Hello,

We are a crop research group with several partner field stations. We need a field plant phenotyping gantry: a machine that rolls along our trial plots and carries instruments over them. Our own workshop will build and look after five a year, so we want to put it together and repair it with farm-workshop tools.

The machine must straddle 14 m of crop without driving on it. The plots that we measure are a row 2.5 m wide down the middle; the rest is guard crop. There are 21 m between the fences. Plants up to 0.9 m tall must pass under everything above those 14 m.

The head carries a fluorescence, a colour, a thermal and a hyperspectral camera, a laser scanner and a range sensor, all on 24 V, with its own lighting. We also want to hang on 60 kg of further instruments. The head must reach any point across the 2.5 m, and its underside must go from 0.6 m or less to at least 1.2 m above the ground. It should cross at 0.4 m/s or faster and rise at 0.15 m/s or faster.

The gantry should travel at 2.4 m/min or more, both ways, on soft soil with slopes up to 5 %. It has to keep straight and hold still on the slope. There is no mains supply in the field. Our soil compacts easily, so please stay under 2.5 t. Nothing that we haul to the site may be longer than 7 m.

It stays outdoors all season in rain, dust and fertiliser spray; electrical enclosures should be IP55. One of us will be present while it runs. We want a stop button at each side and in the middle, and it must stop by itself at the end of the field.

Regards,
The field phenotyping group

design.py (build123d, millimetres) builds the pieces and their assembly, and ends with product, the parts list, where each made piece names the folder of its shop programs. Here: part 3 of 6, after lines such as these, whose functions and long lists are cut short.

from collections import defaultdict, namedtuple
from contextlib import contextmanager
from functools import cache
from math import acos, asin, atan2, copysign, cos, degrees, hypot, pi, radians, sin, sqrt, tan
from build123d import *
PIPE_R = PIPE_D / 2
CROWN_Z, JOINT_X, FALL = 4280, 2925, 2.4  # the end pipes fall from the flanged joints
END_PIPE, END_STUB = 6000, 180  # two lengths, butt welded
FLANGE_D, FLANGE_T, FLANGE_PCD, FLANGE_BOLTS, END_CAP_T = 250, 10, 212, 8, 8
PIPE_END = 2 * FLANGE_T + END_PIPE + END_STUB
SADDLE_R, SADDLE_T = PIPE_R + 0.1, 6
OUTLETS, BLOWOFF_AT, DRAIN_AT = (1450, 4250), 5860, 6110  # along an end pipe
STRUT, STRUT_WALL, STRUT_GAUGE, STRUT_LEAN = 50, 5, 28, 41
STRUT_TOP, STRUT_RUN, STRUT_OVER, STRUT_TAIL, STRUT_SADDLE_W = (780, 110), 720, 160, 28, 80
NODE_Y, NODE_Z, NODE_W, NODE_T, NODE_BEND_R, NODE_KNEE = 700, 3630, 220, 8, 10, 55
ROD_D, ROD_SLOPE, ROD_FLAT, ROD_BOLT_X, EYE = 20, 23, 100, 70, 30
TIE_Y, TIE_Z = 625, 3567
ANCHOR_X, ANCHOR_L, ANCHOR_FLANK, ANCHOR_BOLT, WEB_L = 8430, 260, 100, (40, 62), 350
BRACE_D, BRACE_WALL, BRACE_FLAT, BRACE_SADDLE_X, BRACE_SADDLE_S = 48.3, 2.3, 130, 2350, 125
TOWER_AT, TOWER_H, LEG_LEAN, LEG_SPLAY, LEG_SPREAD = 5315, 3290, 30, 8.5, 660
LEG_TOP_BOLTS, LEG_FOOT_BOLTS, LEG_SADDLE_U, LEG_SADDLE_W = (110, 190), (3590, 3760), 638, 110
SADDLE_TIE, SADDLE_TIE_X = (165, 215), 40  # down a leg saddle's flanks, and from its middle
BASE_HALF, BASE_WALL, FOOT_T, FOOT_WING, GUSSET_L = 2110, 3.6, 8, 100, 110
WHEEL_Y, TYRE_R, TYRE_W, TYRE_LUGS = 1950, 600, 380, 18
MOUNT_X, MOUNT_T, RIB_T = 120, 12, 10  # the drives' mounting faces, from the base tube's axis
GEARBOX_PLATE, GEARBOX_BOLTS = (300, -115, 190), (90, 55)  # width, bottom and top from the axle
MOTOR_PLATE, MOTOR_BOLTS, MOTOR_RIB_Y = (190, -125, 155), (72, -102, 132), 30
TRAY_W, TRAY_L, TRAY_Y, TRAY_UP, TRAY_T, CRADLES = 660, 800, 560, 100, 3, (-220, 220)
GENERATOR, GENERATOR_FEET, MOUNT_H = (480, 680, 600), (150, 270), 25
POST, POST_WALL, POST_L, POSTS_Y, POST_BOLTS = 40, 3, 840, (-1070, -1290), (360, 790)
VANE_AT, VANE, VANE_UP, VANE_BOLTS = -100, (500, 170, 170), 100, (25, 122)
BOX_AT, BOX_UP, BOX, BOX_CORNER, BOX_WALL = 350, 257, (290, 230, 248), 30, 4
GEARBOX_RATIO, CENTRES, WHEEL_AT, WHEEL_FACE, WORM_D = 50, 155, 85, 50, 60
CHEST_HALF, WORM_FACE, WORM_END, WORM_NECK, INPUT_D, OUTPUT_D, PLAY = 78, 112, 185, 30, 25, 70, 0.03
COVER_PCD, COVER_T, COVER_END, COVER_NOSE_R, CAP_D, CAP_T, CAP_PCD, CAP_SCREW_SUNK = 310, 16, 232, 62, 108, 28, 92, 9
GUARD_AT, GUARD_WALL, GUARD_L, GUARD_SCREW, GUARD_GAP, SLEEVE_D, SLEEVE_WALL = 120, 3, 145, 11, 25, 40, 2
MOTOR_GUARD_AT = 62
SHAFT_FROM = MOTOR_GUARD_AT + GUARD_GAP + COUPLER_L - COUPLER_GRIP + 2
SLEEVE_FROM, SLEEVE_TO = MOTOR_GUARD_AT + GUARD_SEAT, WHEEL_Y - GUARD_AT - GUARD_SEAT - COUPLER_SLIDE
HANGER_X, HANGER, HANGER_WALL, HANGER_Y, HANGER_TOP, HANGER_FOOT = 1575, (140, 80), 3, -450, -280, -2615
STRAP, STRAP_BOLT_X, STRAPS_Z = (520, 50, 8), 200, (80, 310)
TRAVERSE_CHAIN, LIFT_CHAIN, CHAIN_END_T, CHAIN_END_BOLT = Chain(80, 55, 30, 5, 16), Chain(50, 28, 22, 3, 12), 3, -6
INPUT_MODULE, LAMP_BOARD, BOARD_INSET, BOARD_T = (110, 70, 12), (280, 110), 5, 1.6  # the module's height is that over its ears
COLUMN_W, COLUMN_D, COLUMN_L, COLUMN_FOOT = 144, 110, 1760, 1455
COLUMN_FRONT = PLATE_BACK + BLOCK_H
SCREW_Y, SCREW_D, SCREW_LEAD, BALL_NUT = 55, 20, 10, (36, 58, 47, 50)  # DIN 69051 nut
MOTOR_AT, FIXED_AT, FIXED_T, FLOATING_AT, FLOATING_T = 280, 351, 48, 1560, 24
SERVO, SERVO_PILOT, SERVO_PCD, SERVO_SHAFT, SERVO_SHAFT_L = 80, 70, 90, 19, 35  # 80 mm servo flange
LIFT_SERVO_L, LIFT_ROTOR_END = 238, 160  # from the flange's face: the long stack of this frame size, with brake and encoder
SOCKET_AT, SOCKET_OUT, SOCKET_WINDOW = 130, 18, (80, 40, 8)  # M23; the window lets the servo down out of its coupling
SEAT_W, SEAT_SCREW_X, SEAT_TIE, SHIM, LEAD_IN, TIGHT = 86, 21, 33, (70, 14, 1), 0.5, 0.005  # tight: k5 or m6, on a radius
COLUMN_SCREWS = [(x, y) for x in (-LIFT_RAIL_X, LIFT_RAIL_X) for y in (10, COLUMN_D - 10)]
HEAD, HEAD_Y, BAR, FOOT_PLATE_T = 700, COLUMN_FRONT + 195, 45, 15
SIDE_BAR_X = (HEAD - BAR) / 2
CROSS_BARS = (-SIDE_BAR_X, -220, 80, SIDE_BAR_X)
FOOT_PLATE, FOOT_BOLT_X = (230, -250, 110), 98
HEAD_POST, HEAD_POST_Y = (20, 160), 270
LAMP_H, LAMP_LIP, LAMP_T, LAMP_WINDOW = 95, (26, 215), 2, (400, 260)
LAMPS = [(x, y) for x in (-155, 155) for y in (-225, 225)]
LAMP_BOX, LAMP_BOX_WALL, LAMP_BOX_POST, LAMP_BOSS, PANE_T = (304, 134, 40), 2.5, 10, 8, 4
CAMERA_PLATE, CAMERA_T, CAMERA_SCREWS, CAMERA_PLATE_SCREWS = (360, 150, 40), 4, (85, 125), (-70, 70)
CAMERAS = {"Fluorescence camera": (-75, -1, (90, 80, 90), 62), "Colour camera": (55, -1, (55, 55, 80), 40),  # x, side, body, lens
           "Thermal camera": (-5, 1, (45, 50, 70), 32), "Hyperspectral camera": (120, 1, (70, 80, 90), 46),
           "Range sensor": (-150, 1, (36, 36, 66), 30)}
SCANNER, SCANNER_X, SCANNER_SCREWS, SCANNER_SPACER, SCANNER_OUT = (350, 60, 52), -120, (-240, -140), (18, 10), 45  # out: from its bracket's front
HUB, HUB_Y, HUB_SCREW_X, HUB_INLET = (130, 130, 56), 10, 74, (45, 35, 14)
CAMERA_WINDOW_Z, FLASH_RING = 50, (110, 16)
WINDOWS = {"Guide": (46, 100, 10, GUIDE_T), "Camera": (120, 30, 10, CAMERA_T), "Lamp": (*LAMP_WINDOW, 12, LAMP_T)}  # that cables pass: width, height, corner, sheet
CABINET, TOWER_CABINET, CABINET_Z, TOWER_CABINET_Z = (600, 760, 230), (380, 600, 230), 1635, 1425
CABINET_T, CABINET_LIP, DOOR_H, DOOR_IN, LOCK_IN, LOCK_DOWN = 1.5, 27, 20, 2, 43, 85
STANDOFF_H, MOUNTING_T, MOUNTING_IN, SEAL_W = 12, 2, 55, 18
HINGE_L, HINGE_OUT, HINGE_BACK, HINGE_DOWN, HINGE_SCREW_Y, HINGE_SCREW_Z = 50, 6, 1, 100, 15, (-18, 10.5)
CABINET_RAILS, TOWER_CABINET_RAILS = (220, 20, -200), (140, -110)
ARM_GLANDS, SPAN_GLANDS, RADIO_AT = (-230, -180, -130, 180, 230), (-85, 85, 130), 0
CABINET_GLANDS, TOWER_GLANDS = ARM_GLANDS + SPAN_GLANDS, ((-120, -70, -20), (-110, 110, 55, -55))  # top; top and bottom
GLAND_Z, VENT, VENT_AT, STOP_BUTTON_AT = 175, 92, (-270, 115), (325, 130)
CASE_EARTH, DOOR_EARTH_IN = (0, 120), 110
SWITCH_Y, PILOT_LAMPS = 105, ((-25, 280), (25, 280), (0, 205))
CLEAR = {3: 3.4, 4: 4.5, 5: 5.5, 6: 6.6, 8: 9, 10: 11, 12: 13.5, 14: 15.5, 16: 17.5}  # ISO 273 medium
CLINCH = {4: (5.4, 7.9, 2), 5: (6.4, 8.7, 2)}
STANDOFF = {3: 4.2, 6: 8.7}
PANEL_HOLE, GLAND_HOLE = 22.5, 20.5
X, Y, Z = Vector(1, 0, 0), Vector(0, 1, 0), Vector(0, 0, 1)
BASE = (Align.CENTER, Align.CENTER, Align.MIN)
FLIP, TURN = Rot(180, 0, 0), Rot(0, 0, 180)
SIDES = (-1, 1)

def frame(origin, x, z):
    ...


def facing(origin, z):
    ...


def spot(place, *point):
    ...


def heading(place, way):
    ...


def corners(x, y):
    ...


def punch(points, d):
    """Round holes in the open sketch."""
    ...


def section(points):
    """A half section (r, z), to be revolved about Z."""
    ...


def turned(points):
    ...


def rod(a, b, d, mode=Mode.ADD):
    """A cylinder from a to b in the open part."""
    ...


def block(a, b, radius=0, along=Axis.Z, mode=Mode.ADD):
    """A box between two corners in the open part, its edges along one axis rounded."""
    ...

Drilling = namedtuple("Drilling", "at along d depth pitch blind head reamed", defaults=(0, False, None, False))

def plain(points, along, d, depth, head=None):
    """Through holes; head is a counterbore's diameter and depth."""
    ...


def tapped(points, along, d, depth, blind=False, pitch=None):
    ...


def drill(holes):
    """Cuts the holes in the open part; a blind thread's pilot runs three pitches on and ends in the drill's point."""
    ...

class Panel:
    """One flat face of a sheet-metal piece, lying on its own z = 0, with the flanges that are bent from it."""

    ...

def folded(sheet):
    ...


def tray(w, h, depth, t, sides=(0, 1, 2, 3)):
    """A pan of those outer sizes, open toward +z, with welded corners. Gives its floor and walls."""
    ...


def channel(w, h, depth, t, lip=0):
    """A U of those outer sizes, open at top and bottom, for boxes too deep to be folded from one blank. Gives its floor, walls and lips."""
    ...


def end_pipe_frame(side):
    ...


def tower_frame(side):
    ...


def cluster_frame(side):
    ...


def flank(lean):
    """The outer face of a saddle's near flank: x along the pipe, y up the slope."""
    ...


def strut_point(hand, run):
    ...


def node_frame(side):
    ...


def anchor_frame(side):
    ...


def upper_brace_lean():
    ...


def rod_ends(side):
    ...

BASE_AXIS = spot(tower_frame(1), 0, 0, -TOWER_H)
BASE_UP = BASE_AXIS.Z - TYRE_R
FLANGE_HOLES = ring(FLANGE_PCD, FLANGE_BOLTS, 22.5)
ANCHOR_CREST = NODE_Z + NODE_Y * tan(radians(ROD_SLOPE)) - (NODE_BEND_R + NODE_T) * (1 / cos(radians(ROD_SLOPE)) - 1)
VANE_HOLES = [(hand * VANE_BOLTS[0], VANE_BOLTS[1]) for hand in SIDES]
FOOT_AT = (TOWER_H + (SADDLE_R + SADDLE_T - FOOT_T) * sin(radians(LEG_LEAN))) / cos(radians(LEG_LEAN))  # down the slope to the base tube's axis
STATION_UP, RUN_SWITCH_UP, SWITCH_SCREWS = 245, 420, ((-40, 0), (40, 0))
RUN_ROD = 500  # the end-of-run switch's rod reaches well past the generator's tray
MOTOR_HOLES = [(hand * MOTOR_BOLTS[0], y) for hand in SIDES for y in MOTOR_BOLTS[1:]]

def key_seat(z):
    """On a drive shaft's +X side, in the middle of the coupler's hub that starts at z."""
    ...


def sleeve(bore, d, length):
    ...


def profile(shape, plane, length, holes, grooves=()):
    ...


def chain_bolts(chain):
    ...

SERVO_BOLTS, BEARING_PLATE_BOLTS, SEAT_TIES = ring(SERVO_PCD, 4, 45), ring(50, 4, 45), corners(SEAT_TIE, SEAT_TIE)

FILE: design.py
@cache
def make_lift_servo():
    with BuildPart() as servo:
        rod((0, 0, 0), (0, 0, 3), SERVO_PILOT - 0.03)
        block((-SERVO / 2, -SERVO / 2, -8), (SERVO / 2, SERVO / 2, 0), 4)
        with BuildSketch(Plane.XY.offset(-8)) as body:
            Rectangle(SERVO, SERVO)
            chamfer(body.vertices(), 24)
        extrude(amount=8 - LIFT_SERVO_L)
        rod((0, 0, SOCKET_AT - MOTOR_AT), (0, COLUMN_D - SCREW_Y + SOCKET_OUT, SOCKET_AT - MOTOR_AT), 26)
        rod((0, 0, -20), (0, 0, 3), 20.06, Mode.SUBTRACT)
        rod((0, 0, -LIFT_ROTOR_END), (0, 0, -20), 44.06, Mode.SUBTRACT)
        drill(plain([(x, y, 0) for x, y in SERVO_BOLTS], -Z, 6, 8))
    return servo.part


@cache
def make_lift_rotor():
    end = 0.03 - LIFT_ROTOR_END
    return turned([(0, end), (22, end), (22, -20.03), (10, -20.03), (10, 4), (SERVO_SHAFT / 2, 4), (SERVO_SHAFT / 2, SERVO_SHAFT_L - 0.5),
                   (SERVO_SHAFT / 2 - 0.5, SERVO_SHAFT_L), (0, SERVO_SHAFT_L)])


# ======== Head
HEAD_COLUMN_BOLTS = [(x, COLUMN_FRONT + y - HEAD_Y) for x, y in COLUMN_SCREWS]
FOOT_BOLTS = [(hand * FOOT_BOLT_X, y) for hand in SIDES for y in CROSS_BARS[1:3]]
CAMERA_PLATE_BOLTS = [(x, 24) for x in CAMERA_PLATE_SCREWS]
HUB_BOLTS = [(hand * HUB_SCREW_X, HUB_Y - 25) for hand in SIDES]
FOOT_PLATE_HOLES = (plain([(x, y, FOOT_PLATE_T) for x, y in HEAD_COLUMN_BOLTS + FOOT_BOLTS], -Z, CLEAR[8], FOOT_PLATE_T)
                    + tapped([(x, y, FOOT_PLATE_T) for x, y in CAMERA_PLATE_BOLTS + HUB_BOLTS], -Z, 6, FOOT_PLATE_T))


@cache
def make_head_plate():
    w, front, back = FOOT_PLATE
    with BuildPart() as plate:
        with BuildSketch():
            with Locations((0, (front + back) / 2)):
                RectangleRounded(w, back - front, 8)
            punch([(0, COLUMN_FRONT + SCREW_Y - HEAD_Y)], 30)  # drains the channel
        extrude(amount=FOOT_PLATE_T)
        drill(FOOT_PLATE_HOLES)
    return plate.part


def bar_section():
    """45 x 45 slotted profile; its core is tapped M8."""
    h = BAR / 2
    quarter = [(h, -h + 2), (h, -5), (h - 4, -5), (h - 4, -10), (h - 8, -10), (h - 12.5, -5.5), (h - 12.5, 5.5), (h - 8, 10), (h - 4, 10), (h - 4, 5), (h, 5), (h, h - 2)]
    return [(x * c - y * s, x * s + y * c) for c, s in ((1, 0), (0, 1), (-1, 0), (0, -1)) for x, y in quarter], []


CROSS_BAR_L, BAR_CORE = HEAD - 2 * BAR, 6.8
SIDE_BAR_HOLES = (plain([(x, BAR / 2, 0) for x in CROSS_BARS], -Y, CLEAR[8], BAR)
                  + plain([(hand * HEAD_POST_Y, 0, BAR / 2) for hand in SIDES], -Z, CLEAR[8], BAR)
                  + [Drilling(X * hand * HEAD / 2, X * -hand, BAR_CORE, 12, blind=True) for hand in SIDES])
CORE_THREADS = [hole for hand in SIDES for hole in tapped([(hand * CROSS_BAR_L / 2, 0, 0)], X * -hand, 8, 22, True)]
END_BAR_HOLES = CORE_THREADS + plain([(x, BAR / 2, 0) for x in SCANNER_SCREWS], -Y, CLEAR[8], BAR)  # both end bars are alike
INNER_BAR_HOLES = CORE_THREADS + plain([(x, 0, BAR / 2) for x in (-FOOT_BOLT_X, FOOT_BOLT_X)], -Z, CLEAR[8], BAR)


@cache
def make_side_bar():
    return profile(bar_section(), Plane.YZ.offset(-HEAD / 2), HEAD, SIDE_BAR_HOLES)


@cache
def make_end_bar():
    return profile(bar_section(), Plane.YZ.offset(-CROSS_BAR_L / 2), CROSS_BAR_L, END_BAR_HOLES)


@cache
def make_inner_bar():
    return profile(bar_section(), Plane.YZ.offset(-CROSS_BAR_L / 2), CROSS_BAR_L, INNER_BAR_HOLES)


@cache
def make_bar_cap():
    with BuildPart() as cap:
        block((-BAR / 2, -BAR / 2, 0), (BAR / 2, BAR / 2, 4), 3)
        barbs = [(r, z - 3 * k) for k in range(3) for r, z in ((2.9, -1), (BAR_CORE / 2 + 0.04, -1.2), (BAR_CORE / 2 + 0.04, -2))]
        revolve(section([(0, 0), (2.9, 0), *barbs, (2.9, -10), (0, -10)]), Axis.Z)
    return cap.part


HEAD_POST_HOLES = tapped([(0, 0, 0)], Z, 8, 22, True) + tapped([(0, 0, HEAD_POST[1])], -Z, 8, 22, True)
SCANNER_SPACER_HOLE = plain([(0, 0, SCANNER_SPACER[1])], -Z, CLEAR[8], SCANNER_SPACER[1])


def pillar(size, holes):
    with BuildPart() as piece:
        rod((0, 0, 0), (0, 0, size[1]), size[0])
        drill(holes)
    return piece.part


@cache
def make_head_post():
    return pillar(HEAD_POST, HEAD_POST_HOLES)


@cache
def make_scanner_spacer():
    return pillar(SCANNER_SPACER, SCANNER_SPACER_HOLE)


LAMP_BOARD_SCREWS = corners(*(size / 2 - BOARD_INSET for size in LAMP_BOARD))
LAMP_BOX_SCREWS = corners(*((size - LAMP_BOX_POST) / 2 for size in LAMP_BOX[:2]))
LAMP_BOX_FIXINGS = [(x + i, y + j) for x, y in LAMPS for i, j in LAMP_BOX_SCREWS]
LAMP_POSTS, LAMP_GLAND_Z = corners(SIDE_BAR_X, HEAD_POST_Y), 28
LAMP_BOX_THREADS = (tapped([(x, y, 0) for x, y in LAMP_BOX_SCREWS], Z, 5, 8) + tapped([(x, y, LAMP_BOX[2]) for x, y in LAMP_BOX_SCREWS], -Z, 4, 8)
                    + tapped([(x, y, LAMP_BOSS) for x, y in LAMP_BOARD_SCREWS], -Z, 3, 5))


def lamp_tray_sheet():
    """Its lips stiffen the walls; they stop short of the corners to let the brake's punch by."""
    t, (wide, half) = LAMP_T, LAMP_LIP
    floor, walls = tray(HEAD, HEAD, LAMP_H - 2 * t, t)
    floor.window((0, 0), *WINDOWS["Lamp"][:3]).holes(LAMP_POSTS, CLEAR[8]).holes(LAMP_BOX_FIXINGS, CLEAR[5])
    for k, wall in walls.items():
        wall.flange((half, LAMP_H - 4 * t), (-half, LAMP_H - 4 * t), 90, wide - 2 * t, t)
        for x in (-215, 0, 215) * (k % 2 == 0):
            wall.window((x, LAMP_H / 2 - 2 * t), 195, 40, 6)
    return floor


@cache
def make_lamp_tray():
    return folded(lamp_tray_sheet())


@cache
def make_lamp_box():
    """Its corner posts, outside the lid's gasket, take the fixing and lid screws; its gland is on -y."""
    (w, d, high), wall = LAMP_BOX, LAMP_BOX_WALL
    with BuildPart() as box:
        block((-w / 2, -d / 2, 0), (w / 2, d / 2, high), 3)
        for less_x, less_y in ((wall, LAMP_BOX_POST), (LAMP_BOX_POST, wall)):
            block((less_x - w / 2, less_y - d / 2, wall), (w / 2 - less_x, d / 2 - less_y, high), mode=Mode.SUBTRACT)
        for x, y in LAMP_BOARD_SCREWS:
            rod((x, y, 0), (x, y, LAMP_BOSS), 7)
        rod((0, -d / 2, LAMP_GLAND_Z), (0, -d / 2 - 18, LAMP_GLAND_Z), 18)
        drill(LAMP_BOX_THREADS + plain([(0, -d / 2 - 18, LAMP_GLAND_Z)], Y, 7, 18 + wall))
    return box.part


@cache
def make_lamp_pane():
    with BuildPart() as pane:
        with BuildSketch():
            RectangleRounded(*LAMP_BOX[:2], 3)
            punch(LAMP_BOX_SCREWS, CLEAR[4])
        extrude(amount=PANE_T)
    return pane.part


def camera_plate_sheet():
    """Hangs from the head plate; its own z points down."""
    t, (w, drop, foot) = CAMERA_T, CAMERA_PLATE
    top = Panel(t, [(-w / 2, -foot), (w / 2, -foot), (w / 2, -1.5 * t), (-w / 2, -1.5 * t)]).holes([(x, -y) for x, y in CAMERA_PLATE_BOLTS], CLEAR[6])
    leg = top.flange(*top.points[2:], 90, drop - 2 * t, t)
    leg.holes(leg.local(*((x, 0, z) for x, *_ in CAMERAS.values() for z in CAMERA_SCREWS)), CLEAR[5])
    leg.window(leg.local((0, 0, CAMERA_WINDOW_Z))[0], *WINDOWS["Camera"][:3])
    return top

@cache
def make_camera_plate():
    return folded(camera_plate_sheet())


def scanner_bracket_sheet():
    """Hangs behind the head's frame, its y pointing down; its sides are turned back to stiffen it."""
    t, left, right, top, low = CAMERA_T, SCANNER_SCREWS[0] - 25, SCANNER_SCREWS[1] + 25, -BAR / 2, -SCANNER_TOP - 2 * CAMERA_T
    leg = Panel(t, [(left, top), (right, top), (right, low), (left, low)]).holes([(x, 0) for x in SCANNER_SCREWS], CLEAR[8])
    foot = leg.flange((right, low), (left, low), 90, 60, t)
    foot.holes(foot.local(*((x, 0, SCANNER_OUT) for x in SCANNER_SCREWS)), CLEAR[8])
    leg.flange((right, top), (right, low - 10), 90, 20, t)
    leg.flange((left, low - 10), (left, top), 90, 20, t)
    return leg


@cache
def make_scanner_bracket():
    return folded(scanner_bracket_sheet())


CAMERA_THREADS = tapped([(0, 0, -z) for z in CAMERA_SCREWS], Y, 5, 10)
CAMERA_TOP, CAMERA_SOCKET = 14 - CAMERA_SCREWS[0], -105


@cache
def make_camera(name):
    """A sealed housing with its lens tube pointing down and its socket facing out; the fluorescence camera has its flash ring round the lens."""
    (w, d, h), lens = CAMERAS[name][2:]
    with BuildPart() as camera:
        block((-w / 2, 0, CAMERA_TOP - h), (w / 2, d, CAMERA_TOP), 5)
        rod((0, d / 2, CAMERA_TOP - h - lens), (0, d / 2, CAMERA_TOP - h), lens)
        if name == "Fluorescence camera":
            rod((0, d / 2, CAMERA_TOP - h - lens), (0, d / 2, CAMERA_TOP - h - lens + FLASH_RING[1]), FLASH_RING[0])
        rod((0, d / 2, CAMERA_TOP - h - lens), (0, d / 2, CAMERA_TOP - h - lens + 4), lens - 8, Mode.SUBTRACT)
        rod((0, d, CAMERA_SOCKET), (0, d + 8, CAMERA_SOCKET), 14)
        drill(CAMERA_THREADS)
    return camera.part


SCANNER_THREADS = tapped([(x - SCANNER_X, 0, 0) for x in SCANNER_SCREWS], -Z, 8, 21)


@cache
def make_laser_scanner():
    length, w, h = SCANNER
    with BuildPart() as scanner:
        block((-length / 2, -w / 2, -h), (length / 2, w / 2, 0), 6, Axis.X)
        block((length / 2 - 90, -18, -h), (length / 2 - 12, 18, 2 - h), 5, mode=Mode.SUBTRACT)
        rod((-length / 2 - 10, 0, -h / 2), (-length / 2, 0, -h / 2), 14)
        drill(SCANNER_THREADS)
    return scanner.part


HUB_PORTS = [(-50 + 20 * k, 14 + 26 * row) for row in (0, 1) for k in range(6)]


@cache
def make_sensor_hub():
    w, d, h = HUB
    with BuildPart() as hub:
        block((-w / 2, -d / 2, 0), (w / 2, d / 2, h), 6)
        block((-HUB_SCREW_X - 9, -37, 0), (HUB_SCREW_X + 9, -13, 4), 4)
        for x, z in HUB_PORTS:
            rod((x, d / 2 - 2, z), (x, d / 2 + 8, z), 14)
        rod((*HUB_INLET[:2], h), (*HUB_INLET[:2], h + HUB_INLET[2]), 22)
        drill(plain([(x, y - HUB_Y, 4) for x, y in HUB_BOLTS], -Z, CLEAR[6], 4))
    return hub.part


# ======== Cabinets
DOOR_FRONT = DOOR_H + 1  # from the case's lips


def lock_places(size):
    return [(LOCK_IN - size[0] / 2, hand * (size[1] / 2 - LOCK_DOWN)) for hand in SIDES]


def hinge_places(size):
    return [(size[0] / 2 + HINGE_OUT, hand * (size[1] / 2 - HINGE_DOWN), size[2] - HINGE_BACK) for hand in SIDES]


def hinge_screws(size, leaf):
    """Their y and z in the cabinet, for the case's leaf (0) or the door's (1)."""
    return [(y + hand * HINGE_SCREW_Y, z + HINGE_SCREW_Z[leaf]) for _, y, z in hinge_places(size) for hand in SIDES]


def plate_screws(size):
    return corners(size[0] / 2 - MOUNTING_IN - 15, size[1] / 2 - MOUNTING_IN - 15)


def door_earth(size):
    """In the door's own axes, near its lower hinge."""
    return (DOOR_EARTH_IN - size[0] / 2, DOOR_EARTH_IN - size[1] / 2)


def rail_length(size):
    return size[0] - 2 * MOUNTING_IN - 20


def din_screws(size, rails):
    return [(hand * (rail_length(size) / 2 - 15), y) for y in rails for hand in SIDES]


def case_sheet(size, bolts):
    w, h, depth = size
    floor, walls, _ = channel(w, h - 2 * CABINET_T, depth, CABINET_T, CABINET_LIP)
    floor.holes(bolts, CLEAR[8]).holes(plate_screws(size), STANDOFF[6])
    walls[1].holes(walls[1].local(*((0, y, z) for y, z in hinge_screws(size, 0))), CLINCH[4][0])
    return floor, walls


def case_end_frame(size, hand):
    return frame((0, hand * size[1] / 2, 0), X * hand, Y * -hand)


def case_end_sheet(size, hand, glands):
    """A case's top (hand 1) or bottom, with its lip between those of the sides."""
    (w, _, depth), t = size, CABINET_T
    half, root = w / 2 - CABINET_LIP - 0.2, depth - 2 * t
    ear = [(w / 2, 0), (w / 2, depth), (half + 2, depth), (half + 2, root - 2), (half, root - 2), (half, root)]
    plate = Panel(t, [(-w / 2, 0)] + ear + [(-x, y) for x, y in ear[:0:-1]]).holes([(hand * x, GLAND_Z) for x in glands], GLAND_HOLE)
    plate.holes([CASE_EARTH] * (hand < 0), 6)
    plate.flange((half, root), (-half, root), 90, CABINET_LIP - 2 * t, t)
    return plate


def door_sheet(size, devices):
    """Its outer face is z = 0, and its x runs against the cabinet's."""
    face, rims = tray(size[0] - 2 * DOOR_IN, size[1] - 2 * DOOR_IN, DOOR_H, CABINET_T)
    face.holes([(-x, y) for x, y in lock_places(size) + devices], PANEL_HOLE).holes([door_earth(size)], 6)
    rims[3].holes(rims[3].local(*((0, y, size[2] + DOOR_FRONT - z) for y, z in hinge_screws(size, 1))), CLINCH[4][0])
    return face


CABINET_BOLTS = [(hand * STRAP_BOLT_X, y) for hand in SIDES for y in STRAPS_Z]
TOWER_CABINET_Y = sum(POSTS_Y) / 2
TOWER_CABINET_BOLTS = [(y - TOWER_CABINET_Y, BASE_AXIS.Z + PIPE_R + up - TOWER_CABINET_Z) for y in POSTS_Y for up in POST_BOLTS]
PROBE_GLAND, TOWER_STOP_AT, TOWER_SWITCH_AT = 60, (0, 200), (0, 60)
VENTS = ((3, -1, VENT_AT[0]), (1, 1, -VENT_AT[0]))  # wall, side, height


def cabinet_sheet():
    floor, walls = case_sheet(CABINET, CABINET_BOLTS)
    for k, _, y in VENTS:
        walls[k].window(walls[k].local((0, y, VENT_AT[1]))[0], VENT, VENT, 1)
    walls[3].holes(walls[3].local((0, *STOP_BUTTON_AT)), PANEL_HOLE)
    return floor


def tower_cabinet_sheet():
    return case_sheet(TOWER_CABINET, TOWER_CABINET_BOLTS)[0]


def cabinet_top_sheet():
    return case_end_sheet(CABINET, 1, (*CABINET_GLANDS, RADIO_AT))


@cache
def make_cabinet_top():
    return folded(cabinet_top_sheet())


def cabinet_bottom_sheet():
    return case_end_sheet(CABINET, -1, (PROBE_GLAND,))


@cache
def make_cabinet_bottom():
    return folded(cabinet_bottom_sheet())


def tower_cabinet_top_sheet():
    return case_end_sheet(TOWER_CABINET, 1, TOWER_GLANDS[0])


@cache
def make_tower_cabinet_top():
    return folded(tower_cabinet_top_sheet())


def tower_cabinet_bottom_sheet():
    return case_end_sheet(TOWER_CABINET, -1, TOWER_GLANDS[1])


@cache
def make_tower_cabinet_bottom():
    return folded(tower_cabinet_bottom_sheet())


def cabinet_door_sheet():
    return door_sheet(CABINET, [(0, SWITCH_Y), *PILOT_LAMPS])


def tower_door_sheet():
    return door_sheet(TOWER_CABINET, [TOWER_STOP_AT, TOWER_SWITCH_AT])


@cache
def make_cabinet():
    return folded(cabinet_sheet())


@cache
def make_tower_cabinet():
    return folded(tower_cabinet_sheet())


@cache
def make_cabinet_door():
    return folded(cabinet_door_sheet())


@cache
def make_tower_door():
    return folded(tower_door_sheet())


def gear_plate(size, rails):
    with BuildPart() as plate:
        with BuildSketch():
            RectangleRounded(size[0] - 2 * MOUNTING_IN, size[1] - 2 * MOUNTING_IN, 4)
            punch(plate_screws(size), CLEAR[6] + 0.4)
            punch(din_screws(size, rails), CLINCH[5][0])
        extrude(amount=MOUNTING_T)
    return plate.part


@cache
def make_mounting_plate():
    return gear_plate(CABINET, CABINET_RAILS)


@cache
def make_tower_mounting_plate():
    return gear_plate(TOWER_CABINET, TOWER_CABINET_RAILS)


@cache
def make_din_rail(length):
    """IEC 60715, 35 x 7.5."""
    half = [(13.5, 0), (13.5, 6.5), (17.5, 6.5), (17.5, 7.5), (12.5, 7.5), (12.5, 1)]
    return profile((half + [(-y, z) for y, z in half[::-1]], []), Plane.YZ.offset(-length / 2), length,
                   plain([(hand * (length / 2 - 15), 0, 1) for hand in SIDES], -Z, 6.2, 1))


# name: what is bought, width, height, depth, grams, finish
MODULES = {
    "Terminal block": ("rail terminal block with earth terminals 500 V 32 A", 60, 70, 56, 220, "grey plastic"),
    "Control terminals": ("rail terminal block for 24 V, stop loop and fieldbus, 16 ways", 50, 70, 56, 160, "#2a4a9a plastic"),
    "Breaker": ("circuit breaker 4-pole 400 V 6 A", 72, 90, 78, 480, "white plastic"),
    "Fuse module": ("electronic circuit breaker 24 V, 8 channels of 1 to 10 A", 36, 90, 98, 180, "grey plastic"),
    "Residual-current breaker": ("residual-current breaker type B with overload 4-pole 400 V 10 A 30 mA", 72, 90, 78, 480, "white plastic"),
    "Surge protector": ("surge protector type 2 400 V", 54, 90, 72, 380, "#c0281e plastic"),
    "Contactor": ("safety contactor 400 V 16 A, coil 24 V", 45, 80, 96, 320, "dark grey plastic"),
    "Safety relay": ("two-channel safety relay 24 V", 23, 100, 118, 200, "#e6b400 plastic"),
    "Power supply": ("power supply three-phase 400 V to 24 V 480 W with fuse", 65, 124, 126, 1000, "aluminium"),
    "Backup supply": ("24 V buffer module with supercapacitors", 90, 124, 126, 1500, "aluminium"),
    "Motion controller": ("motion controller 24 V with fieldbus and outputs", 120, 100, 90, 600, "grey plastic"),
    "Computer": ("fanless industrial computer 24 V 45 W", 80, 150, 125, 1700, "dark grey paint"),
    "Network switch": ("Ethernet switch 24 V", 42, 115, 95, 400, "#2a5a8a plastic"),
    "Radio link": ("radio link 24 V, for an outside antenna", 50, 115, 100, 450, "dark grey paint"),
    "Servo drive": ("servo drive three-phase 400 V 750 W 4 A peak with braking resistor, safe torque off and brake output", 60, 170, 140, 1500, "dark grey plastic"),
    "Heater": ("enclosure heater 230 V 50 W with thermostat and thermal fuse", 50, 100, 70, 300, "aluminium"),
    "Inverter": ("inverter 400 V 0.75 kW with encoder input, brake relay and safe torque off", 72, 152, 135, 1100, "dark grey plastic"),
    "Skew sensor": ("RTK position and heading receiver 24 V with tilt sensor, own antenna and input for a second", 50, 70, 60, 260, "#2a5a8a plastic"),
}
CABINET_ROWS = (("Terminal block", "Breaker", "Contactor", "Safety relay", "Power supply", "Backup supply"),
                ("Control terminals", "Motion controller", "Computer", "Network switch", "Radio link", "Fuse module"), ("Servo drive", "Servo drive", "Heater"))
TOWER_CABINET_ROWS = (("Terminal block", "Surge protector", "Residual-current breaker", "Contactor"), ("Control terminals", "Inverter", "Inverter"))
BOX_ROW = ("Terminal block", "Control terminals", "Skew sensor")


@cache
def make_module(name):
    """A unit for the 35 mm rail, with terminals along its top and bottom."""
    w, h, depth = MODULES[name][1:4]
    with BuildPart() as unit:
        block((-w / 2, -h / 2, 4.5), (w / 2, h / 2, 0.75 * depth))
        block((-w / 2, 12 - h / 2, 8), (w / 2, h / 2 - 12, depth), 3, Axis.X)
        block((-w, -17.5, 6.5), (w, 17.5, 7.5), mode=Mode.SUBTRACT)
        block((-w, -16.9, 0), (w, 16.9, 7), mode=Mode.SUBTRACT)
    return unit.part


DOOR_GAP = DOOR_FRONT - CABINET_T  # from the lips to the door's inner face


@cache
def make_door_seal(size):
    # A hollow section 27 high, drawn solid and as the door squeezes it, by 28 %
    w, h = (side - 2 * CABINET_LIP + 2 for side in size[:2])
    with BuildPart() as seal:
        with BuildSketch():
            RectangleRounded(w + 2 * SEAL_W, h + 2 * SEAL_W, SEAL_W + 2)
            RectangleRounded(w, h, 2, mode=Mode.SUBTRACT)
        extrude(amount=DOOR_GAP)
    return seal.part


HINGE_LEAVES, HINGE_SUNK = (HINGE_OUT, HINGE_OUT + DOOR_IN), 3  # their thickness, and their screws' counterbores


@cache
def make_hinge_leaf(leaf):
    """A butt hinge about Y: the case's leaf (0) has the outer knuckles and the pin; the two meet at 180 degrees."""
    way, half, thick = SIDES[leaf], HINGE_L / 2, HINGE_LEAVES[leaf]
    with BuildPart() as hinge:
        block((-thick, -half, way * 5.5), (0, half, HINGE_SCREW_Z[leaf] + way * 8))
        for a, b in [(0.1 - half / 2, half / 2 - 0.1)] if leaf else [(-half, -half / 2), (half / 2, half)]:
            rod((0, a, 0), (0, b, 0), 10)
            block((-4, a, 0), (0, b, way * 6))
        rod((0, -half, 0), (0, half, 0), 5 + 0.06 * leaf, Mode.SUBTRACT if leaf else Mode.ADD)
        drill(plain([(0, hand * HINGE_SCREW_Y, HINGE_SCREW_Z[leaf]) for hand in SIDES], -X, CLEAR[4], thick, (8, HINGE_SUNK)))
    return hinge.part


BARREL = [(0, -14), (11, -14), (11, 0)]  # M22 x 1.5, for a 22.5 panel hole
TONGUE, TONGUE_AT = (LOCK_IN - 12, 19, 4), -DOOR_FRONT - CABINET_T  # it catches behind the case's lip
LOCK_THREAD = tapped([(0, 0, TONGUE_AT - TONGUE[2])], Z, 5, 10)


@cache
def make_door_lock():
    with BuildPart() as lock:
        revolve(section([(6.03, -14), *BARREL[1:], (14, 0), (13, 5), (6.03, 5)]), Axis.Z)
        with BuildPart(mode=Mode.SUBTRACT):  # a quarter turn's room for the insert's lug
            rod((0, 0, -6.05), (0, 0, -2.95), 19.4)
            block((-1.5, -1.5, -7), (10, 10, 0), mode=Mode.INTERSECT)
    return lock.part


@cache
def make_lock_insert():
    with BuildPart() as insert:
        rod((0, 0, TONGUE_AT), (0, 0, 4), 12)
        block((0, -1.5, -6), (9.5, 1.5, -3))
        block((-4, -4, TONGUE_AT - TONGUE[2] + 0.3), (4, 4, TONGUE_AT))
        block((-1, -7, 1), (1, 7, 4), mode=Mode.SUBTRACT)
        drill(LOCK_THREAD)
    return insert.part


@cache
def make_lock_tongue():
    reach, wide, thick = TONGUE
    with BuildPart() as tongue:
        block((-wide / 2, -wide / 2, -thick), (reach, wide / 2, 0), 6)
        chamfer(tongue.faces().sort_by(Axis.Z)[-1].edges(), 1.5)
        Box(8.1, 8.1, 2 * thick, mode=Mode.SUBTRACT)
    return tongue.part


@cache
def make_vent(depth):
    """A louvred filter that snaps into a square cut-out; the deep one holds the fan."""
    half = VENT / 2 - 0.1
    with BuildPart() as vent:
        block((-58, -58, 0), (58, 58, 9), 6)
        block((-half, -half, -depth), (half, half, 0), 2)
        for hand in SIDES:
            block((hand * (half - 1), -10, -CABINET_T - 4), (hand * (half + 0.6), 10, -CABINET_T - 0.05))
        block((2 - half, 2 - half, -depth), (half - 2, half - 2, 3), mode=Mode.SUBTRACT)
        with Locations((0, 0, 5)):
            with GridLocations(1, 11, 1, 8):
                Box(84, 5, 10, mode=Mode.SUBTRACT)
        if depth > 30:
            rod((0, 0, -depth), (0, 0, 20 - depth), 36)
            for angle in (45, 135):
                add(Pos(0, 0, 2 - depth) * Rot(0, 0, angle) * Box(2 * half * sqrt(2) - 9, 6, 4, mode=Mode.PRIVATE))
    return vent.part


CONTACT_BLOCK_L = 42  # buttons and the switch are drawn in one piece with their knobs


@cache
def make_stop_button():
    return turned([*BARREL, (15, 0), (15, 14), (9, 14), (9, 22), (21, 22), (21, 30), (16, 37), (0, 40)])


@cache
def make_pilot_lamp():
    return turned([*BARREL, (15, 0), (15, 5), (12, 7), (10, 11), (0, 12)])


@cache
def make_main_switch():
    with BuildPart() as switch:
        revolve(section([*BARREL, (32, 0), (32, 8), (28, 12), (0, 12)]), Axis.Z)
        block((-7, -28, 12), (7, 28, 32), 6)
    return switch.part


@cache
def make_contact_block():
    with BuildPart() as contacts:
        block((-15, -20, 0), (15, 20, CONTACT_BLOCK_L), 3)
        rod((0, 0, 0), (0, 0, 15), 22, Mode.SUBTRACT)
    return contacts.part


SWITCH_THREADS = tapped(SWITCH_SCREWS, Z, 5, 12)
STATION_THREADS = SWITCH_THREADS + tapped([(0, 0, 56)], -Z, 22, 16, pitch=1.5)


@cache
def make_stop_station():
    with BuildPart() as station:
        block((-50, -35, 0), (50, 35, 56), 8)
        rod((0, 35, 28), (0, 50, 28), 18)
        drill(STATION_THREADS)
    return station.part


@cache
def make_run_switch():
    """Its spring rod points inboard, to meet a post at either end of the field; drawn at rest in one piece."""
    with BuildPart() as switch:
        block((-50, -21, 0), (50, 21, 42), 4)
        for d, a, b in ((18, 50, 65), (26, -50, -75), (12, -75, -130), (5, -130, -75 - RUN_ROD)):
            rod((a, 0, 21), (b, 0, 21), d)
        drill(SWITCH_THREADS)
    return switch.part


@cache
def make_gland():
    with BuildPart() as gland:
        with BuildSketch():
            RegularPolygon(12, 6, major_radius=False)
        extrude(amount=5)
        revolve(section([(0, -13), (10, -13), (10, 8), (12, 8), (12, 20), (9, 26), (0, 26)]), Axis.Z)
        rod((0, 0, -13), (0, 0, 26), 13, Mode.SUBTRACT)
    return gland.part


@cache
def make_grommet(w, h, corner, t):
    wall = 2
    with BuildPart() as grommet:
        for start, thick, over in ((-wall, wall, wall), (0, t, 0), (t, wall, wall)):
            with BuildSketch(Plane.XY.offset(start)):
                RectangleRounded(w + 2 * over, h + 2 * over, corner + over)
                RectangleRounded(w - 2 * wall, h - 2 * wall, corner - wall, mode=Mode.SUBTRACT)
            extrude(amount=thick)
    return grommet.part


@cache
def make_cable_band():
    t, over_cables = 0.8, [(62, 56), (39, 88.5), (27, 95)]
    with BuildPart() as band:
        with BuildSketch():
            for more, mode in ((t, Mode.ADD), (0, Mode.SUBTRACT)):
                half = [Vector(point) * (1 + more / PIPE_R) for point in over_cables]
                Circle(PIPE_R + more, mode=mode)
                Polygon(*[(p.X, p.Y) for p in half], *[(-p.X, p.Y) for p in half[::-1]], align=None, mode=mode)
        extrude(amount=16)
    return band.part


# ======== Generator: z from the underside of its frame, the handles toward -y
GENERATOR_THREADS = tapped([(x, y, 0) for x, y in corners(*GENERATOR_FEET)], Z, 8, 14)
GENERATOR_SOCKET, GENERATOR_AXLE = Vector(120, -GENERATOR[1] / 2 - 10, 330), (GENERATOR[1] / 2 - 60, 56)


@cache
def make_generator_frame():
    w, length, high = GENERATOR
    x, y, top = w / 2 - 14, length / 2 - 14, high - 20
    with BuildPart() as cage:
        for hand in SIDES:
            with BuildLine() as hoop:
                FilletPolyline((hand * x, y, 10), (hand * x, y, top), (hand * x, 30 - y, top), radius=60)
            with BuildSketch(Plane.XY.offset(10)):
                with Locations((hand * x, y)):
                    Circle(14)
            sweep(path=hoop.line)
            with BuildLine() as handle:
                FilletPolyline((hand * x, -y, 10), (hand * x, -y, high + 95), (hand * x, -y - 150, high + 115), radius=60)
            with BuildSketch(Plane.XY.offset(10)):
                with Locations((hand * x, -y)):
                    Circle(14)
            sweep(path=handle.line)
            block((hand * x - 16, -y - 16, 0), (hand * x + 16, y + 16, 30))
            block((-x, hand * GENERATOR_FEET[1] - 25, 0), (x, hand * GENERATOR_FEET[1] + 25, 30))
            block((hand * x - 10, -y, top - 10), (hand * x + 10, 40 - y, top + 10))
            block((hand * x - 16, GENERATOR_AXLE[0] - 20, 30), (hand * x + 16, GENERATOR_AXLE[0] + 20, GENERATOR_AXLE[1] + 18))
            rod((hand * x, *GENERATOR_AXLE), (hand * (x + 70), *GENERATOR_AXLE), 16)
        block((-x, -y - 8, high - 180), (x, -y + 8, high - 10))
        block((40, -y - 10, 270), (x, -y + 60, high - 170), 6, Axis.Y)
        rod(GENERATOR_SOCKET + Y * 20, GENERATOR_SOCKET, 50)
        drill(GENERATOR_THREADS)
    return cage.part


@cache
def make_fuel_tank():
    w, length, high = GENERATOR
    with BuildPart() as tank:
        block((28 - w / 2, 22 - length / 2, high - 165), (w / 2 - 28, length / 2 - 30, high + 10), 35, Axis.Y)
        for hand in SIDES:
            block((hand * (w / 2 - 40), 30 - length / 2, high - 165), (hand * w / 2, length / 2 - 80, high - 34), 12, Axis.Y)
        rod((0, 120, high), (0, 120, high + 32), 70)
    return tank.part


@cache
def make_engine():
    with BuildPart() as engine:
        block((-160, -300, 30), (170, -20, 250), 40, Axis.Y)
        with Locations(Pos(-60, -150, 230) * Rot(0, -25, 0)):
            Box(110, 130, 165, align=BASE)
        with Locations(*(Pos(-60, -150, 230) * Rot(0, -25, 0) * Pos(0, 0, 40 + 18 * k) for k in range(6))):
            Box(140, 160, 7)
        rod((0, -325, 160), (0, -300, 160), 190)
        block((60, -240, 240), (200, -60, 390), 25, Axis.Y)
    return engine.part


@cache
def make_alternator():
    with BuildPart() as alternator:
        add(facing((-30, -20, 170), Y) * turned([(0, 0), (125, 0), (125, 40), (112, 45), (112, 230), (120, 235), (120, 290), (95, 315), (0, 315)]))
        block((-110, 245, 30), (50, 290, 90))
        block((-190, 30, 240), (60, 260, 370), 50, Axis.Y)
    return alternator.part


@cache
def make_generator_hub():
    return sleeve(16, 96, 46)


@cache
def make_generator_tyre():
    r = GENERATOR_AXLE[1] + MOUNT_H - 3
    return turned([(48, 0), (r - 12, -2), (r, 10), (r, 36), (r - 12, 48), (48, 46)])


@cache
def make_rubber_mount():
    return turned([(0, -18), (4, -18), (4, 0), (20, 0), (18, MOUNT_H / 2), (20, MOUNT_H), (4, MOUNT_H), (4, MOUNT_H + 12), (0, MOUNT_H + 12)])


# ======== Standard fasteners
HEXAGON = {8: (13, 5.3, 6.8, 9.2), 10: (16, 6.4, 8.4, 11.4), 12: (18, 7.5, 10.8, 14.4), 14: (21, 8.8, 12.8, 0), 16: (24, 10, 14.8, 19.6), 6: (10, 4, 5.2, 7)}  # flats, head, nut, locking nut
SOCKET = {3: (5.5, 2.5, 5.7, 1.65), 4: (7, 3, 7.6, 2.2), 5: (8.5, 4, 9.5, 2.75), 6: (10, 5, 10.5, 3.3), 8: (13, 6, 14, 4.4), 10: (16, 8, 17.5, 5.5)}  # cap head, key, button head and its height


def hexagon(flats, height, mode=Mode.ADD, start=0):
    with BuildSketch(Plane.XY.offset(start), mode=Mode.PRIVATE) as face:
        RegularPolygon(flats / sqrt(3), 6)
    extrude(face.sketch, amount=height, mode=mode)


@cache
def make_screw(kind, d, length):
    """kind: "hex" ISO 4017, "cap" ISO 4762, "button" ISO 7380; the shank points to -z."""
    shank = [(0, -length), (d / 2 - 0.4, -length), (d / 2, 0.4 - length), (d / 2, 0)]
    with BuildPart() as screw:
        if kind == "hex":
            revolve(section([*shank, (0, 0)]), Axis.Z)
            hexagon(*HEXAGON[d][:2])
        elif kind == "cap":
            revolve(section([*shank, (SOCKET[d][0] / 2, 0), (SOCKET[d][0] / 2, d), (0, d)]), Axis.Z)
            hexagon(SOCKET[d][1], d / 2, Mode.SUBTRACT, d / 2)
        else:
            r, high = SOCKET[d][2] / 2, SOCKET[d][3]
            revolve(section([*shank, (r, 0), (r, 0.15 * high), (0.75 * r, 0.7 * high), (0.45 * r, high), (0, high)]), Axis.Z)
            hexagon(0.6 * d, 0.6 * high, Mode.SUBTRACT, 0.4 * high)
    return screw.part


@cache
def make_nut(d, flats, height, collar=0):
    with BuildPart() as nut:
        hexagon(flats, height)
        if collar:
            rod((0, 0, height), (0, 0, collar), flats - 1.2)
        rod((0, 0, 0), (0, 0, max(height, collar)), d, Mode.SUBTRACT)
    return nut.part


def make_lock_nut(d):
    return make_nut(d, HEXAGON[d][0], *HEXAGON[d][2:])


@cache
def make_clinch_nut(d):
    hole, body, high = CLINCH[d]
    return turned([(d / 2, -0.9), (hole / 2, -0.9), (hole / 2, 0), (body / 2, 0), (body / 2, high), (d / 2, high)])


@cache
def make_sleeve(bore, d, length):
    return sleeve(bore, d, length)


@cache
def make_set_screw():
    return turned([(0, -8), (2.4, -8), (3, -7.4), (3, 0), (0, 0)])


@cache
def make_earth_stud():
    return turned([(0, 0), (3, 0), (3, 15.4), (2.4, 16), (0, 16)])


@cache
def make_dowel(d, length):
    r = d / 2 + TIGHT
    return turned([(0, 0), (r - 0.3, 0), (r, 1), (r, length - 1), (r - 0.3, length), (0, length)])


LUG_BARREL, LUG_TONGUE = Vector(20, 0, 2.6), 1.6


@cache
def make_earth_lug():
    with BuildPart() as lug:
        add(sleeve(6.4, 12, LUG_TONGUE))
        block((5, -2, 0), (12, 2, LUG_TONGUE))
        rod(LUG_BARREL - X * 10, LUG_BARREL, 5)
    return lug.part


# ======== Assembly, in the order in which the machine is built
places, bodies, joins, steps = defaultdict(list), defaultdict(list), [], [[]]
KINDS = {"hex": ("Bolt", "ISO4017", "zinc flake steel"), "cap": ("Cap screw", "ISO4762", "stainless steel"), "button": ("Button screw", "ISO7380", "stainless steel")}
screw_sizes, terminals, door_joints, door_stops, end_stops = {}, {}, [], [], defaultdict(list)
ACROSS = frame((0, 0, 0), Y, X)  # a flat piece across the span: its x along y, its y up
UPRIGHT = Rot(90, 0, 0)  # a flat piece that faces the viewer


def numbers(vector, digits=3):
    return [round(v, digits) + 0.0 for v in vector]


def copy(piece, place, body=None):
    places[piece].append(place)
    name = f"{piece}-{len(places[piece])}"
    if body:
        bodies[body].append(name)
    return name


def put(names, way, travel, **words):
    steps[-1].append({"put": names, "from": numbers(way, 6), "travel": travel, **words} if steps[-1] else {"put": names})
    return names


def fit(piece, place, way=Z, travel=60, body=None, to=(), by="weld", **words):
    """One copy comes from way, in its own axes, and is joined to those named."""
    name = copy(piece, place, body)
    put([name], heading(place, way), travel, **words)
    joins.extend([name, other, by] for other in to)
    return name


def fit_all(piece, place, points, way=Z, travel=40, body=None, to=(), by="press", singly=False):
    names = [copy(piece, place * Pos(*point), body) for point in points]
    for batch in [[name] for name in names] if singly else [names]:
        put(batch, heading(place, way), travel)
    joins.extend([name, other, by] for name in names for other in to)
    return names


@contextmanager
def group(name, way=Z, travel=200, path=()):
    steps.append([])
    yield
    built = steps.pop()
    steps[-1].append({"group": name, "steps": built})
    if path:
        steps[-1].append({"put": ["@" + name], "path": [numbers(move) for move in path]})
    elif any("put" in step for step in steps[-1]):
        put(["@" + name], way, travel)
    else:
        steps[-1].append({"put": ["@" + name]})


def screws(kind, d, length, place, points=((0, 0),), body=None, singly=False, lock_nut=False):
    """Their heads bear on the z = 0 of place. The generator shakes the machine, so each has a lock nut or a nylon patch."""
    piece = f"{KINDS[kind][0]} M{d}x{length}" + " with nylon patch" * (not lock_nut)
    screw_sizes[piece] = (kind, d, length)
    return fit_all(piece, place, points, Z, length + 10, body, singly=singly)


def flipped(points):
    return [(p[0], -p[1]) for p in points]


def bolts(d, length, grip, place, points=((0, 0),), body=None, kind="hex", singly=False, inside=0):
    """inside: how deep the nuts lie in a tube."""
    screws(kind, d, length, place, points, body, singly, True)
    fit_all(f"Lock nut M{d}", place * Pos(0, 0, -grip) * FLIP, flipped(points), Z, inside or length - grip + 2, body, singly=singly)


def clinch_nuts(d, place, points, sheet, body=None, under_lip=False, travel=8):
    for point in points:
        name = copy(f"Clinch nut M{d}", place * Pos(*point), body)
        moves = [Z * travel] + [Vector(point).normalized() * -90, Z * -40] * under_lip
        steps[-1].append({"put": [name], "path": [numbers(heading(place, move)) for move in moves]})
        joins.append([name, sheet, "press"])


def glands(place, points, t, body=None):
    fit_all("Cable gland", place, points, Z, 30, body)
    fit_all("Gland nut", place * Pos(0, 0, -t) * FLIP, flipped(points), Z, 14, body)


def panel_device(piece, place, t, body=None):
    fit(piece, place, travel=30, body=body)
    fit("Contact block", place * Pos(0, 0, -t) * FLIP, travel=16, body=body)


def earth_point(key, place, sheet, body=None):
    """A stud pressed in from outside, with a lug under its nut; the lug's place is kept for the wiring."""
    fit("Earth stud", place, -Z, 25, body, [sheet], "press")
    terminals[key] = place * Pos(0, 0, CABINET_T)
    fit("Earth lug", terminals[key], travel=20, body=body)
    fit("Lock nut M6", terminals[key] * Pos(0, 0, LUG_TONGUE), travel=20, body=body)


def antenna(piece, place, t):
    fit(piece, place, travel=30)
    fit("Gland nut", place * Pos(0, 0, -t) * FLIP, travel=14)


def bearing(piece, place, way, travel, screw):
    inner, outer = copy(f"{piece} inner ring", place, "lift screw"), copy(f"{piece} outer ring", place, "column")
    put([inner, outer], heading(place, way), travel)
    joins.append([inner, screw, "press"])


def chain_end(piece, chain, place, sheet, body=None):
    fit(piece, place, travel=30, body=body)
    bolts(6, 16, CHAIN_END_T + sheet, place * Pos(0, 0, CHAIN_END_T), chain_bolts(chain), body, "button")


def saddle(piece, place, lean, pipe):
    return fit(piece, place * flank(lean) * Pos(0, 0, -SADDLE_T), heading(Rot(lean - 90, 0, 0), Z), 250, to=[pipe])


def eye_to_eye(a, b, half):
    """A flat-ended member whose flats lie on the z = 0 of a, from a's origin toward b."""
    return frame(spot(a, 0, 0, half), b - a.position, heading(a, Z)) * Pos(-EYE, 0)


def hand_name(hand):
    return "left" if hand < 0 else "right"


FACES = [(side, turn) for turn in (Location(), TURN) for side in SIDES]  # near left, near right, far right, far left
ANTENNA_BRACKET = end_pipe_frame(1) * Pos(TOWER_AT + VANE_AT, 0) * ACROSS * Rot(0, 180, 0)


def build_pipes():
    with group("middle pipe"):
        pipe = fit("Middle pipe", Pos(0, 0, CROWN_Z))
        for side in SIDES:
            fit("Pipe flange", end_pipe_frame(side) * Pos(-FLANGE_T, 0) * ACROSS, to=[pipe])
            saddle("Strut saddle", cluster_frame(side) * Pos(-side * STRUT_TOP[0], 0), STRUT_LEAN, pipe)
            fit("Hanger key", Pos(side * HANGER_X, -PIPE_R, CROWN_Z) * UPRIGHT, to=[pipe])
        saddle("Brace saddle", Pos(BRACE_SADDLE_X, 0, CROWN_Z), upper_brace_lean(), pipe)
    for side in SIDES:
        along = end_pipe_frame(side)
        tower = along * Pos(TOWER_AT, 0)
        with group(f"{hand_name(side)} pipe", heading(along, X)):
            pipe = fit("End pipe", along * Pos(FLANGE_T, 0))
            stub = fit("Pipe stub", along * Pos(FLANGE_T + END_PIPE, 0), X, to=[pipe])
            fit("Pipe flange", along * ACROSS, -Z, to=[pipe])
            fit("Pipe flange", along * Pos(PIPE_END - FLANGE_T, 0) * ACROSS, to=[stub])
            saddle("Strut saddle", cluster_frame(side) * Pos(side * STRUT_TOP[0], 0), STRUT_LEAN, pipe)
            for turn in (Location(), TURN):
                flanks = saddle("Leg saddle", tower * turn * Pos(LEG_SADDLE_U, 0), LEG_LEAN, pipe)
                fit("Saddle tie", tower * turn * Pos(LEG_SADDLE_U + SADDLE_TIE_X, 0) * ACROSS, -Y, 100, to=[flanks])
            fit_all("Outlet plug", along, [(x, 0, PIPE_R) for x in OUTLETS], to=[pipe], by="weld")
            fit("Drain plug", along * Pos(DRAIN_AT, 0) * FLIP * Pos(0, 0, PIPE_R), to=[stub])
            turn = Rot(0, 0, 90 - 90 * side)
            web = fit("Anchor web", turn * Pos(ANCHOR_X, NODE_T / 2, ANCHOR_CREST) * UPRIGHT, -Y, to=[pipe])
            fit("Rod anchor", turn * anchor_frame(1), heading(Rot(-ROD_SLOPE, 0, 0), -Z), to=[web])
            fit("Vane foot", tower * Pos(VANE_AT, 0) * ACROSS, Y, to=[pipe])
            if side < 0:
                fit("Drain plug", along * Pos(BLOWOFF_AT, 0, PIPE_R), to=[pipe])
                fit("Box bracket", tower * Pos(BOX_AT, 0, PIPE_R), to=[pipe])
        bolts(12, 40, 2 * FLANGE_T, along * Pos(FLANGE_T, 0) * ACROSS, FLANGE_HOLES, singly=True)
        fit("End cap", along * Pos(PIPE_END, 0) * ACROSS)
        bolts(12, 35, FLANGE_T + END_CAP_T, along * Pos(PIPE_END + END_CAP_T, 0) * ACROSS, FLANGE_HOLES, singly=True)
        vane = tower * Pos(VANE_AT + SADDLE_T, 0) * ACROSS
        fit("Vane", vane)
        if side > 0:
            fit("Antenna bracket", ANTENNA_BRACKET)
        bolts(8, 25, SADDLE_T + 3 + 3 * (side > 0), vane * Pos(0, 0, 3), VANE_HOLES)


def build_truss():
    for k, (side, turn) in enumerate(FACES):
        struts, node = turn * cluster_frame(side) * flank(STRUT_LEAN), turn * node_frame(side)
        for hand in SIDES:
            fit(f"Strut {hand_name(hand)}", struts * Pos(*strut_point(hand, 0)) * Rot(0, 0, hand * 45) * Pos(0, -STRUT_GAUGE))
        bolts(12, 30, STRUT_WALL + SADDLE_T, struts * Pos(0, 0, STRUT_WALL), [strut_point(hand, 0) for hand in SIDES])
        with group(f"node {k + 1}", heading(struts, -Z)):
            plate = fit(f"Node plate {hand_name(side)}", node)
            fit("Node rib", turn * Pos(side * JOINT_X - NODE_T / 2, -TIE_Y, TIE_Z) * ACROSS, -Y, to=[plate])
        bolts(12, 30, STRUT_WALL + NODE_T, struts * Pos(0, 0, STRUT_WALL), [strut_point(hand, STRUT_RUN) for hand in SIDES])
    thick = 0.4 * ROD_D
    for turn in (Location(), TURN):
        ends = [turn * node_frame(side) * Pos(-side * ROD_BOLT_X, 0, NODE_T) for side in SIDES]
        fit("Middle rod", eye_to_eye(ends[0], ends[1].position, thick / 2), travel=30)
        for end in ends:
            bolts(16, 40, thick + NODE_T, end * Pos(0, 0, thick))
    for side, turn in FACES:
        node, anchor = (turn * end for end in rod_ends(side))
        fit("End rod", eye_to_eye(node, anchor.position, thick / 2), travel=25)
        bolts(16, 40, thick + NODE_T, node * Pos(0, 0, thick))
        bolts(16, 40, thick + NODE_T, anchor * Pos(0, 0, -NODE_T) * FLIP)
    for side in SIDES:
        tie = Rot(0, 0, 90 - 90 * side) * frame((JOINT_X - NODE_T / 2, 0, TIE_Z), -Y, -X)
        fit("Cross tie", tie * Pos(0, -STRUT_GAUGE), -Y)
        bolts(12, 30, NODE_T + STRUT_WALL, tie * Pos(0, 0, -NODE_T) * FLIP, [(-TIE_Y, 0), (TIE_Y, 0)])


def base_frame(side):
    """On the base tube's axis, upright, with x outboard."""
    return Rot(0, 0, 90 - 90 * side) * Pos(BASE_AXIS)


def drive_frame(side, y):
    """On a wheel's axis at the mounting face: z outboard, y up."""
    return base_frame(side) * Pos(MOUNT_X, y, -BASE_UP) * ACROSS


def wheel_name(side, end):
    return f"{hand_name(side)} {'near' if side * end < 0 else 'far'} wheel"


meshes = {}


def fit_coupler(piece, place, z, shaft, line):
    """On the shaft's end that starts at z, keyed and clamped."""
    fit("Coupler key", place * key_seat(z), Z, 20, line)
    return fit(piece, place * Pos(0, 0, z), body=line, to=[shaft], by="clamp")


def build_gearbox(side, end):
    case, wheel, line = drive_frame(side, end * WHEEL_Y), wheel_name(side, end), f"{hand_name(side)} drive shaft"
    axis, blind = (case * frame((0, CENTRES, WHEEL_AT), Y * hand, X * hand) for hand in (-end, end))
    shaft = case * frame((0, CENTRES, WHEEL_AT), Y, X * -end)
    meshes[wheel] = gear, worm = copy("Worm wheel", case * Pos(0, 0, WHEEL_AT), wheel), copy("Worm", shaft, line)
    put([copy("Gearbox housing", case), copy("Gearbox cover", case), copy("Output shaft", case, wheel), gear, worm,
         copy("Input cap", axis * Pos(0, 0, WORM_FACE)), copy("Blind cap", blind * Pos(0, 0, WORM_FACE))], Z, 0)
    fit_coupler("Sliding coupler", shaft, GUARD_AT + GUARD_GAP, worm, line)

def build_drive(side):
    motor, line = drive_frame(side, 0) * Pos(0, CENTRES), f"{hand_name(side)} drive shaft"
    case, shaft = copy("Gearmotor", motor), copy("Gearmotor shaft", motor * frame((0, 0, WHEEL_AT), Y, X), line)
    put([case, shaft], heading(motor, Z), 100)
    meshes[side] = (case, shaft)
    screws("hex", 12, 30, motor * Pos(0, 0, -MOUNT_T) * FLIP, flipped(MOTOR_HOLES))
    for end in SIDES:
        out = motor * frame((0, 0, WHEEL_AT), Y, X * end)
        coupler = fit_coupler("Coupler", out, MOTOR_GUARD_AT + GUARD_GAP, shaft, line)
        fit("Drive shaft", out * frame((0, 0, SHAFT_FROM), Z, X), X, body=line, to=[coupler], by="clamp")
        guard_screw = motor * Pos(end * (MOTOR_GUARD_AT + GUARD_SCREW), 0, WHEEL_AT + CAP_D / 2 + GUARD_WALL + 0.2)
        guard = fit("Coupler guard", out * Pos(0, 0, MOTOR_GUARD_AT), Z, WHEEL_Y)
        screws("button", 5, 12, guard_screw)
        fit("Shaft sleeve", out * frame((0, 0, SLEEVE_FROM), Z, X), X, WHEEL_Y, to=[guard], by="glue")
        fit("Coupler guard", out * Pos(0, 0, WHEEL_Y - GUARD_AT) * FLIP, -Z, 250)
        with group(f"{wheel_name(side, end)} gearbox", heading(out, Z), 400):
            build_gearbox(side, end)
        screws("hex", 16, 35, drive_frame(side, end * WHEEL_Y) * Pos(0, 0, -MOUNT_T) * FLIP, corners(*GEARBOX_BOLTS))
        screws("button", 5, 12, guard_screw * Pos(end * (WHEEL_Y - GUARD_AT - MOTOR_GUARD_AT - 2 * GUARD_SCREW), 0))


def foot_frame(side, turn):
    return turn * tower_frame(side) * flank(LEG_LEAN) * Pos(0, -FOOT_AT, -FOOT_T)


def tower_faces(side):
    return (side, Location()), (-side, TURN)


def build_base(side):
    base = base_frame(side)
    tube = fit("Base tube", base * Rot(0, 0, 90))
    ribs = [fit("Motor rib", base * Pos(0, end * MOTOR_RIB_Y + RIB_T / 2) * UPRIGHT, X, 120, to=[tube]) for end in SIDES]
    fit("Motor plate", drive_frame(side, 0) * Pos(0, CENTRES, -MOUNT_T), to=ribs)
    for face, turn in tower_faces(side):
        top = -sin(radians(LEG_LEAN)) * (FOOT_AT - PIPE_R / cos(radians(LEG_LEAN))) - (SADDLE_R + SADDLE_T - FOOT_T) * cos(radians(LEG_LEAN))
        foot = fit("Tall foot plate" if side > 0 else "Foot plate", foot_frame(face, turn), Y, 150, to=[tube])
        fit("Foot gusset", turn * tower_frame(face) * Pos(-FOOT_T / 2, top, PIPE_R - TOWER_H) * ACROSS, X, to=[tube, foot])
    for end in SIDES:
        inner, outer = (end * (WHEEL_Y + hand * (GEARBOX_PLATE[0] / 2 - RIB_T)) for hand in SIDES)
        ribs = [fit("Gearbox rib", base * Pos(0, outer + RIB_T / 2) * UPRIGHT, Z * -end, to=[tube]),
                fit("Gearbox stay", base * Pos(0, inner + RIB_T / 2) * UPRIGHT, -Y, 150, to=[tube])]
        fit("Gearbox plate", drive_frame(side, end * WHEEL_Y) * Pos(0, 0, -MOUNT_T), to=ribs)
        fit("Tube cap", base * frame((0, end * BASE_HALF, 0), X, Y * end), to=[tube])
    if side > 0:
        cradles = [fit("Tray cradle", base * Pos(0, TRAY_Y + y + SADDLE_T / 2) * UPRIGHT, Y, 120, to=[tube]) for y in CRADLES]
        fit("Generator tray", base * Pos(0, TRAY_Y, TRAY_UP + TRAY_T) * FLIP, -Z, to=cradles)
        for y in POSTS_Y:
            gusset = fit("Post gusset", base * Pos(0, y - POST / 2) * UPRIGHT, Y, 120, to=[tube])
            fit("Cabinet post", base * frame((0, y, PIPE_R), Z, X), X, 20, to=[gusset])
    build_drive(side)
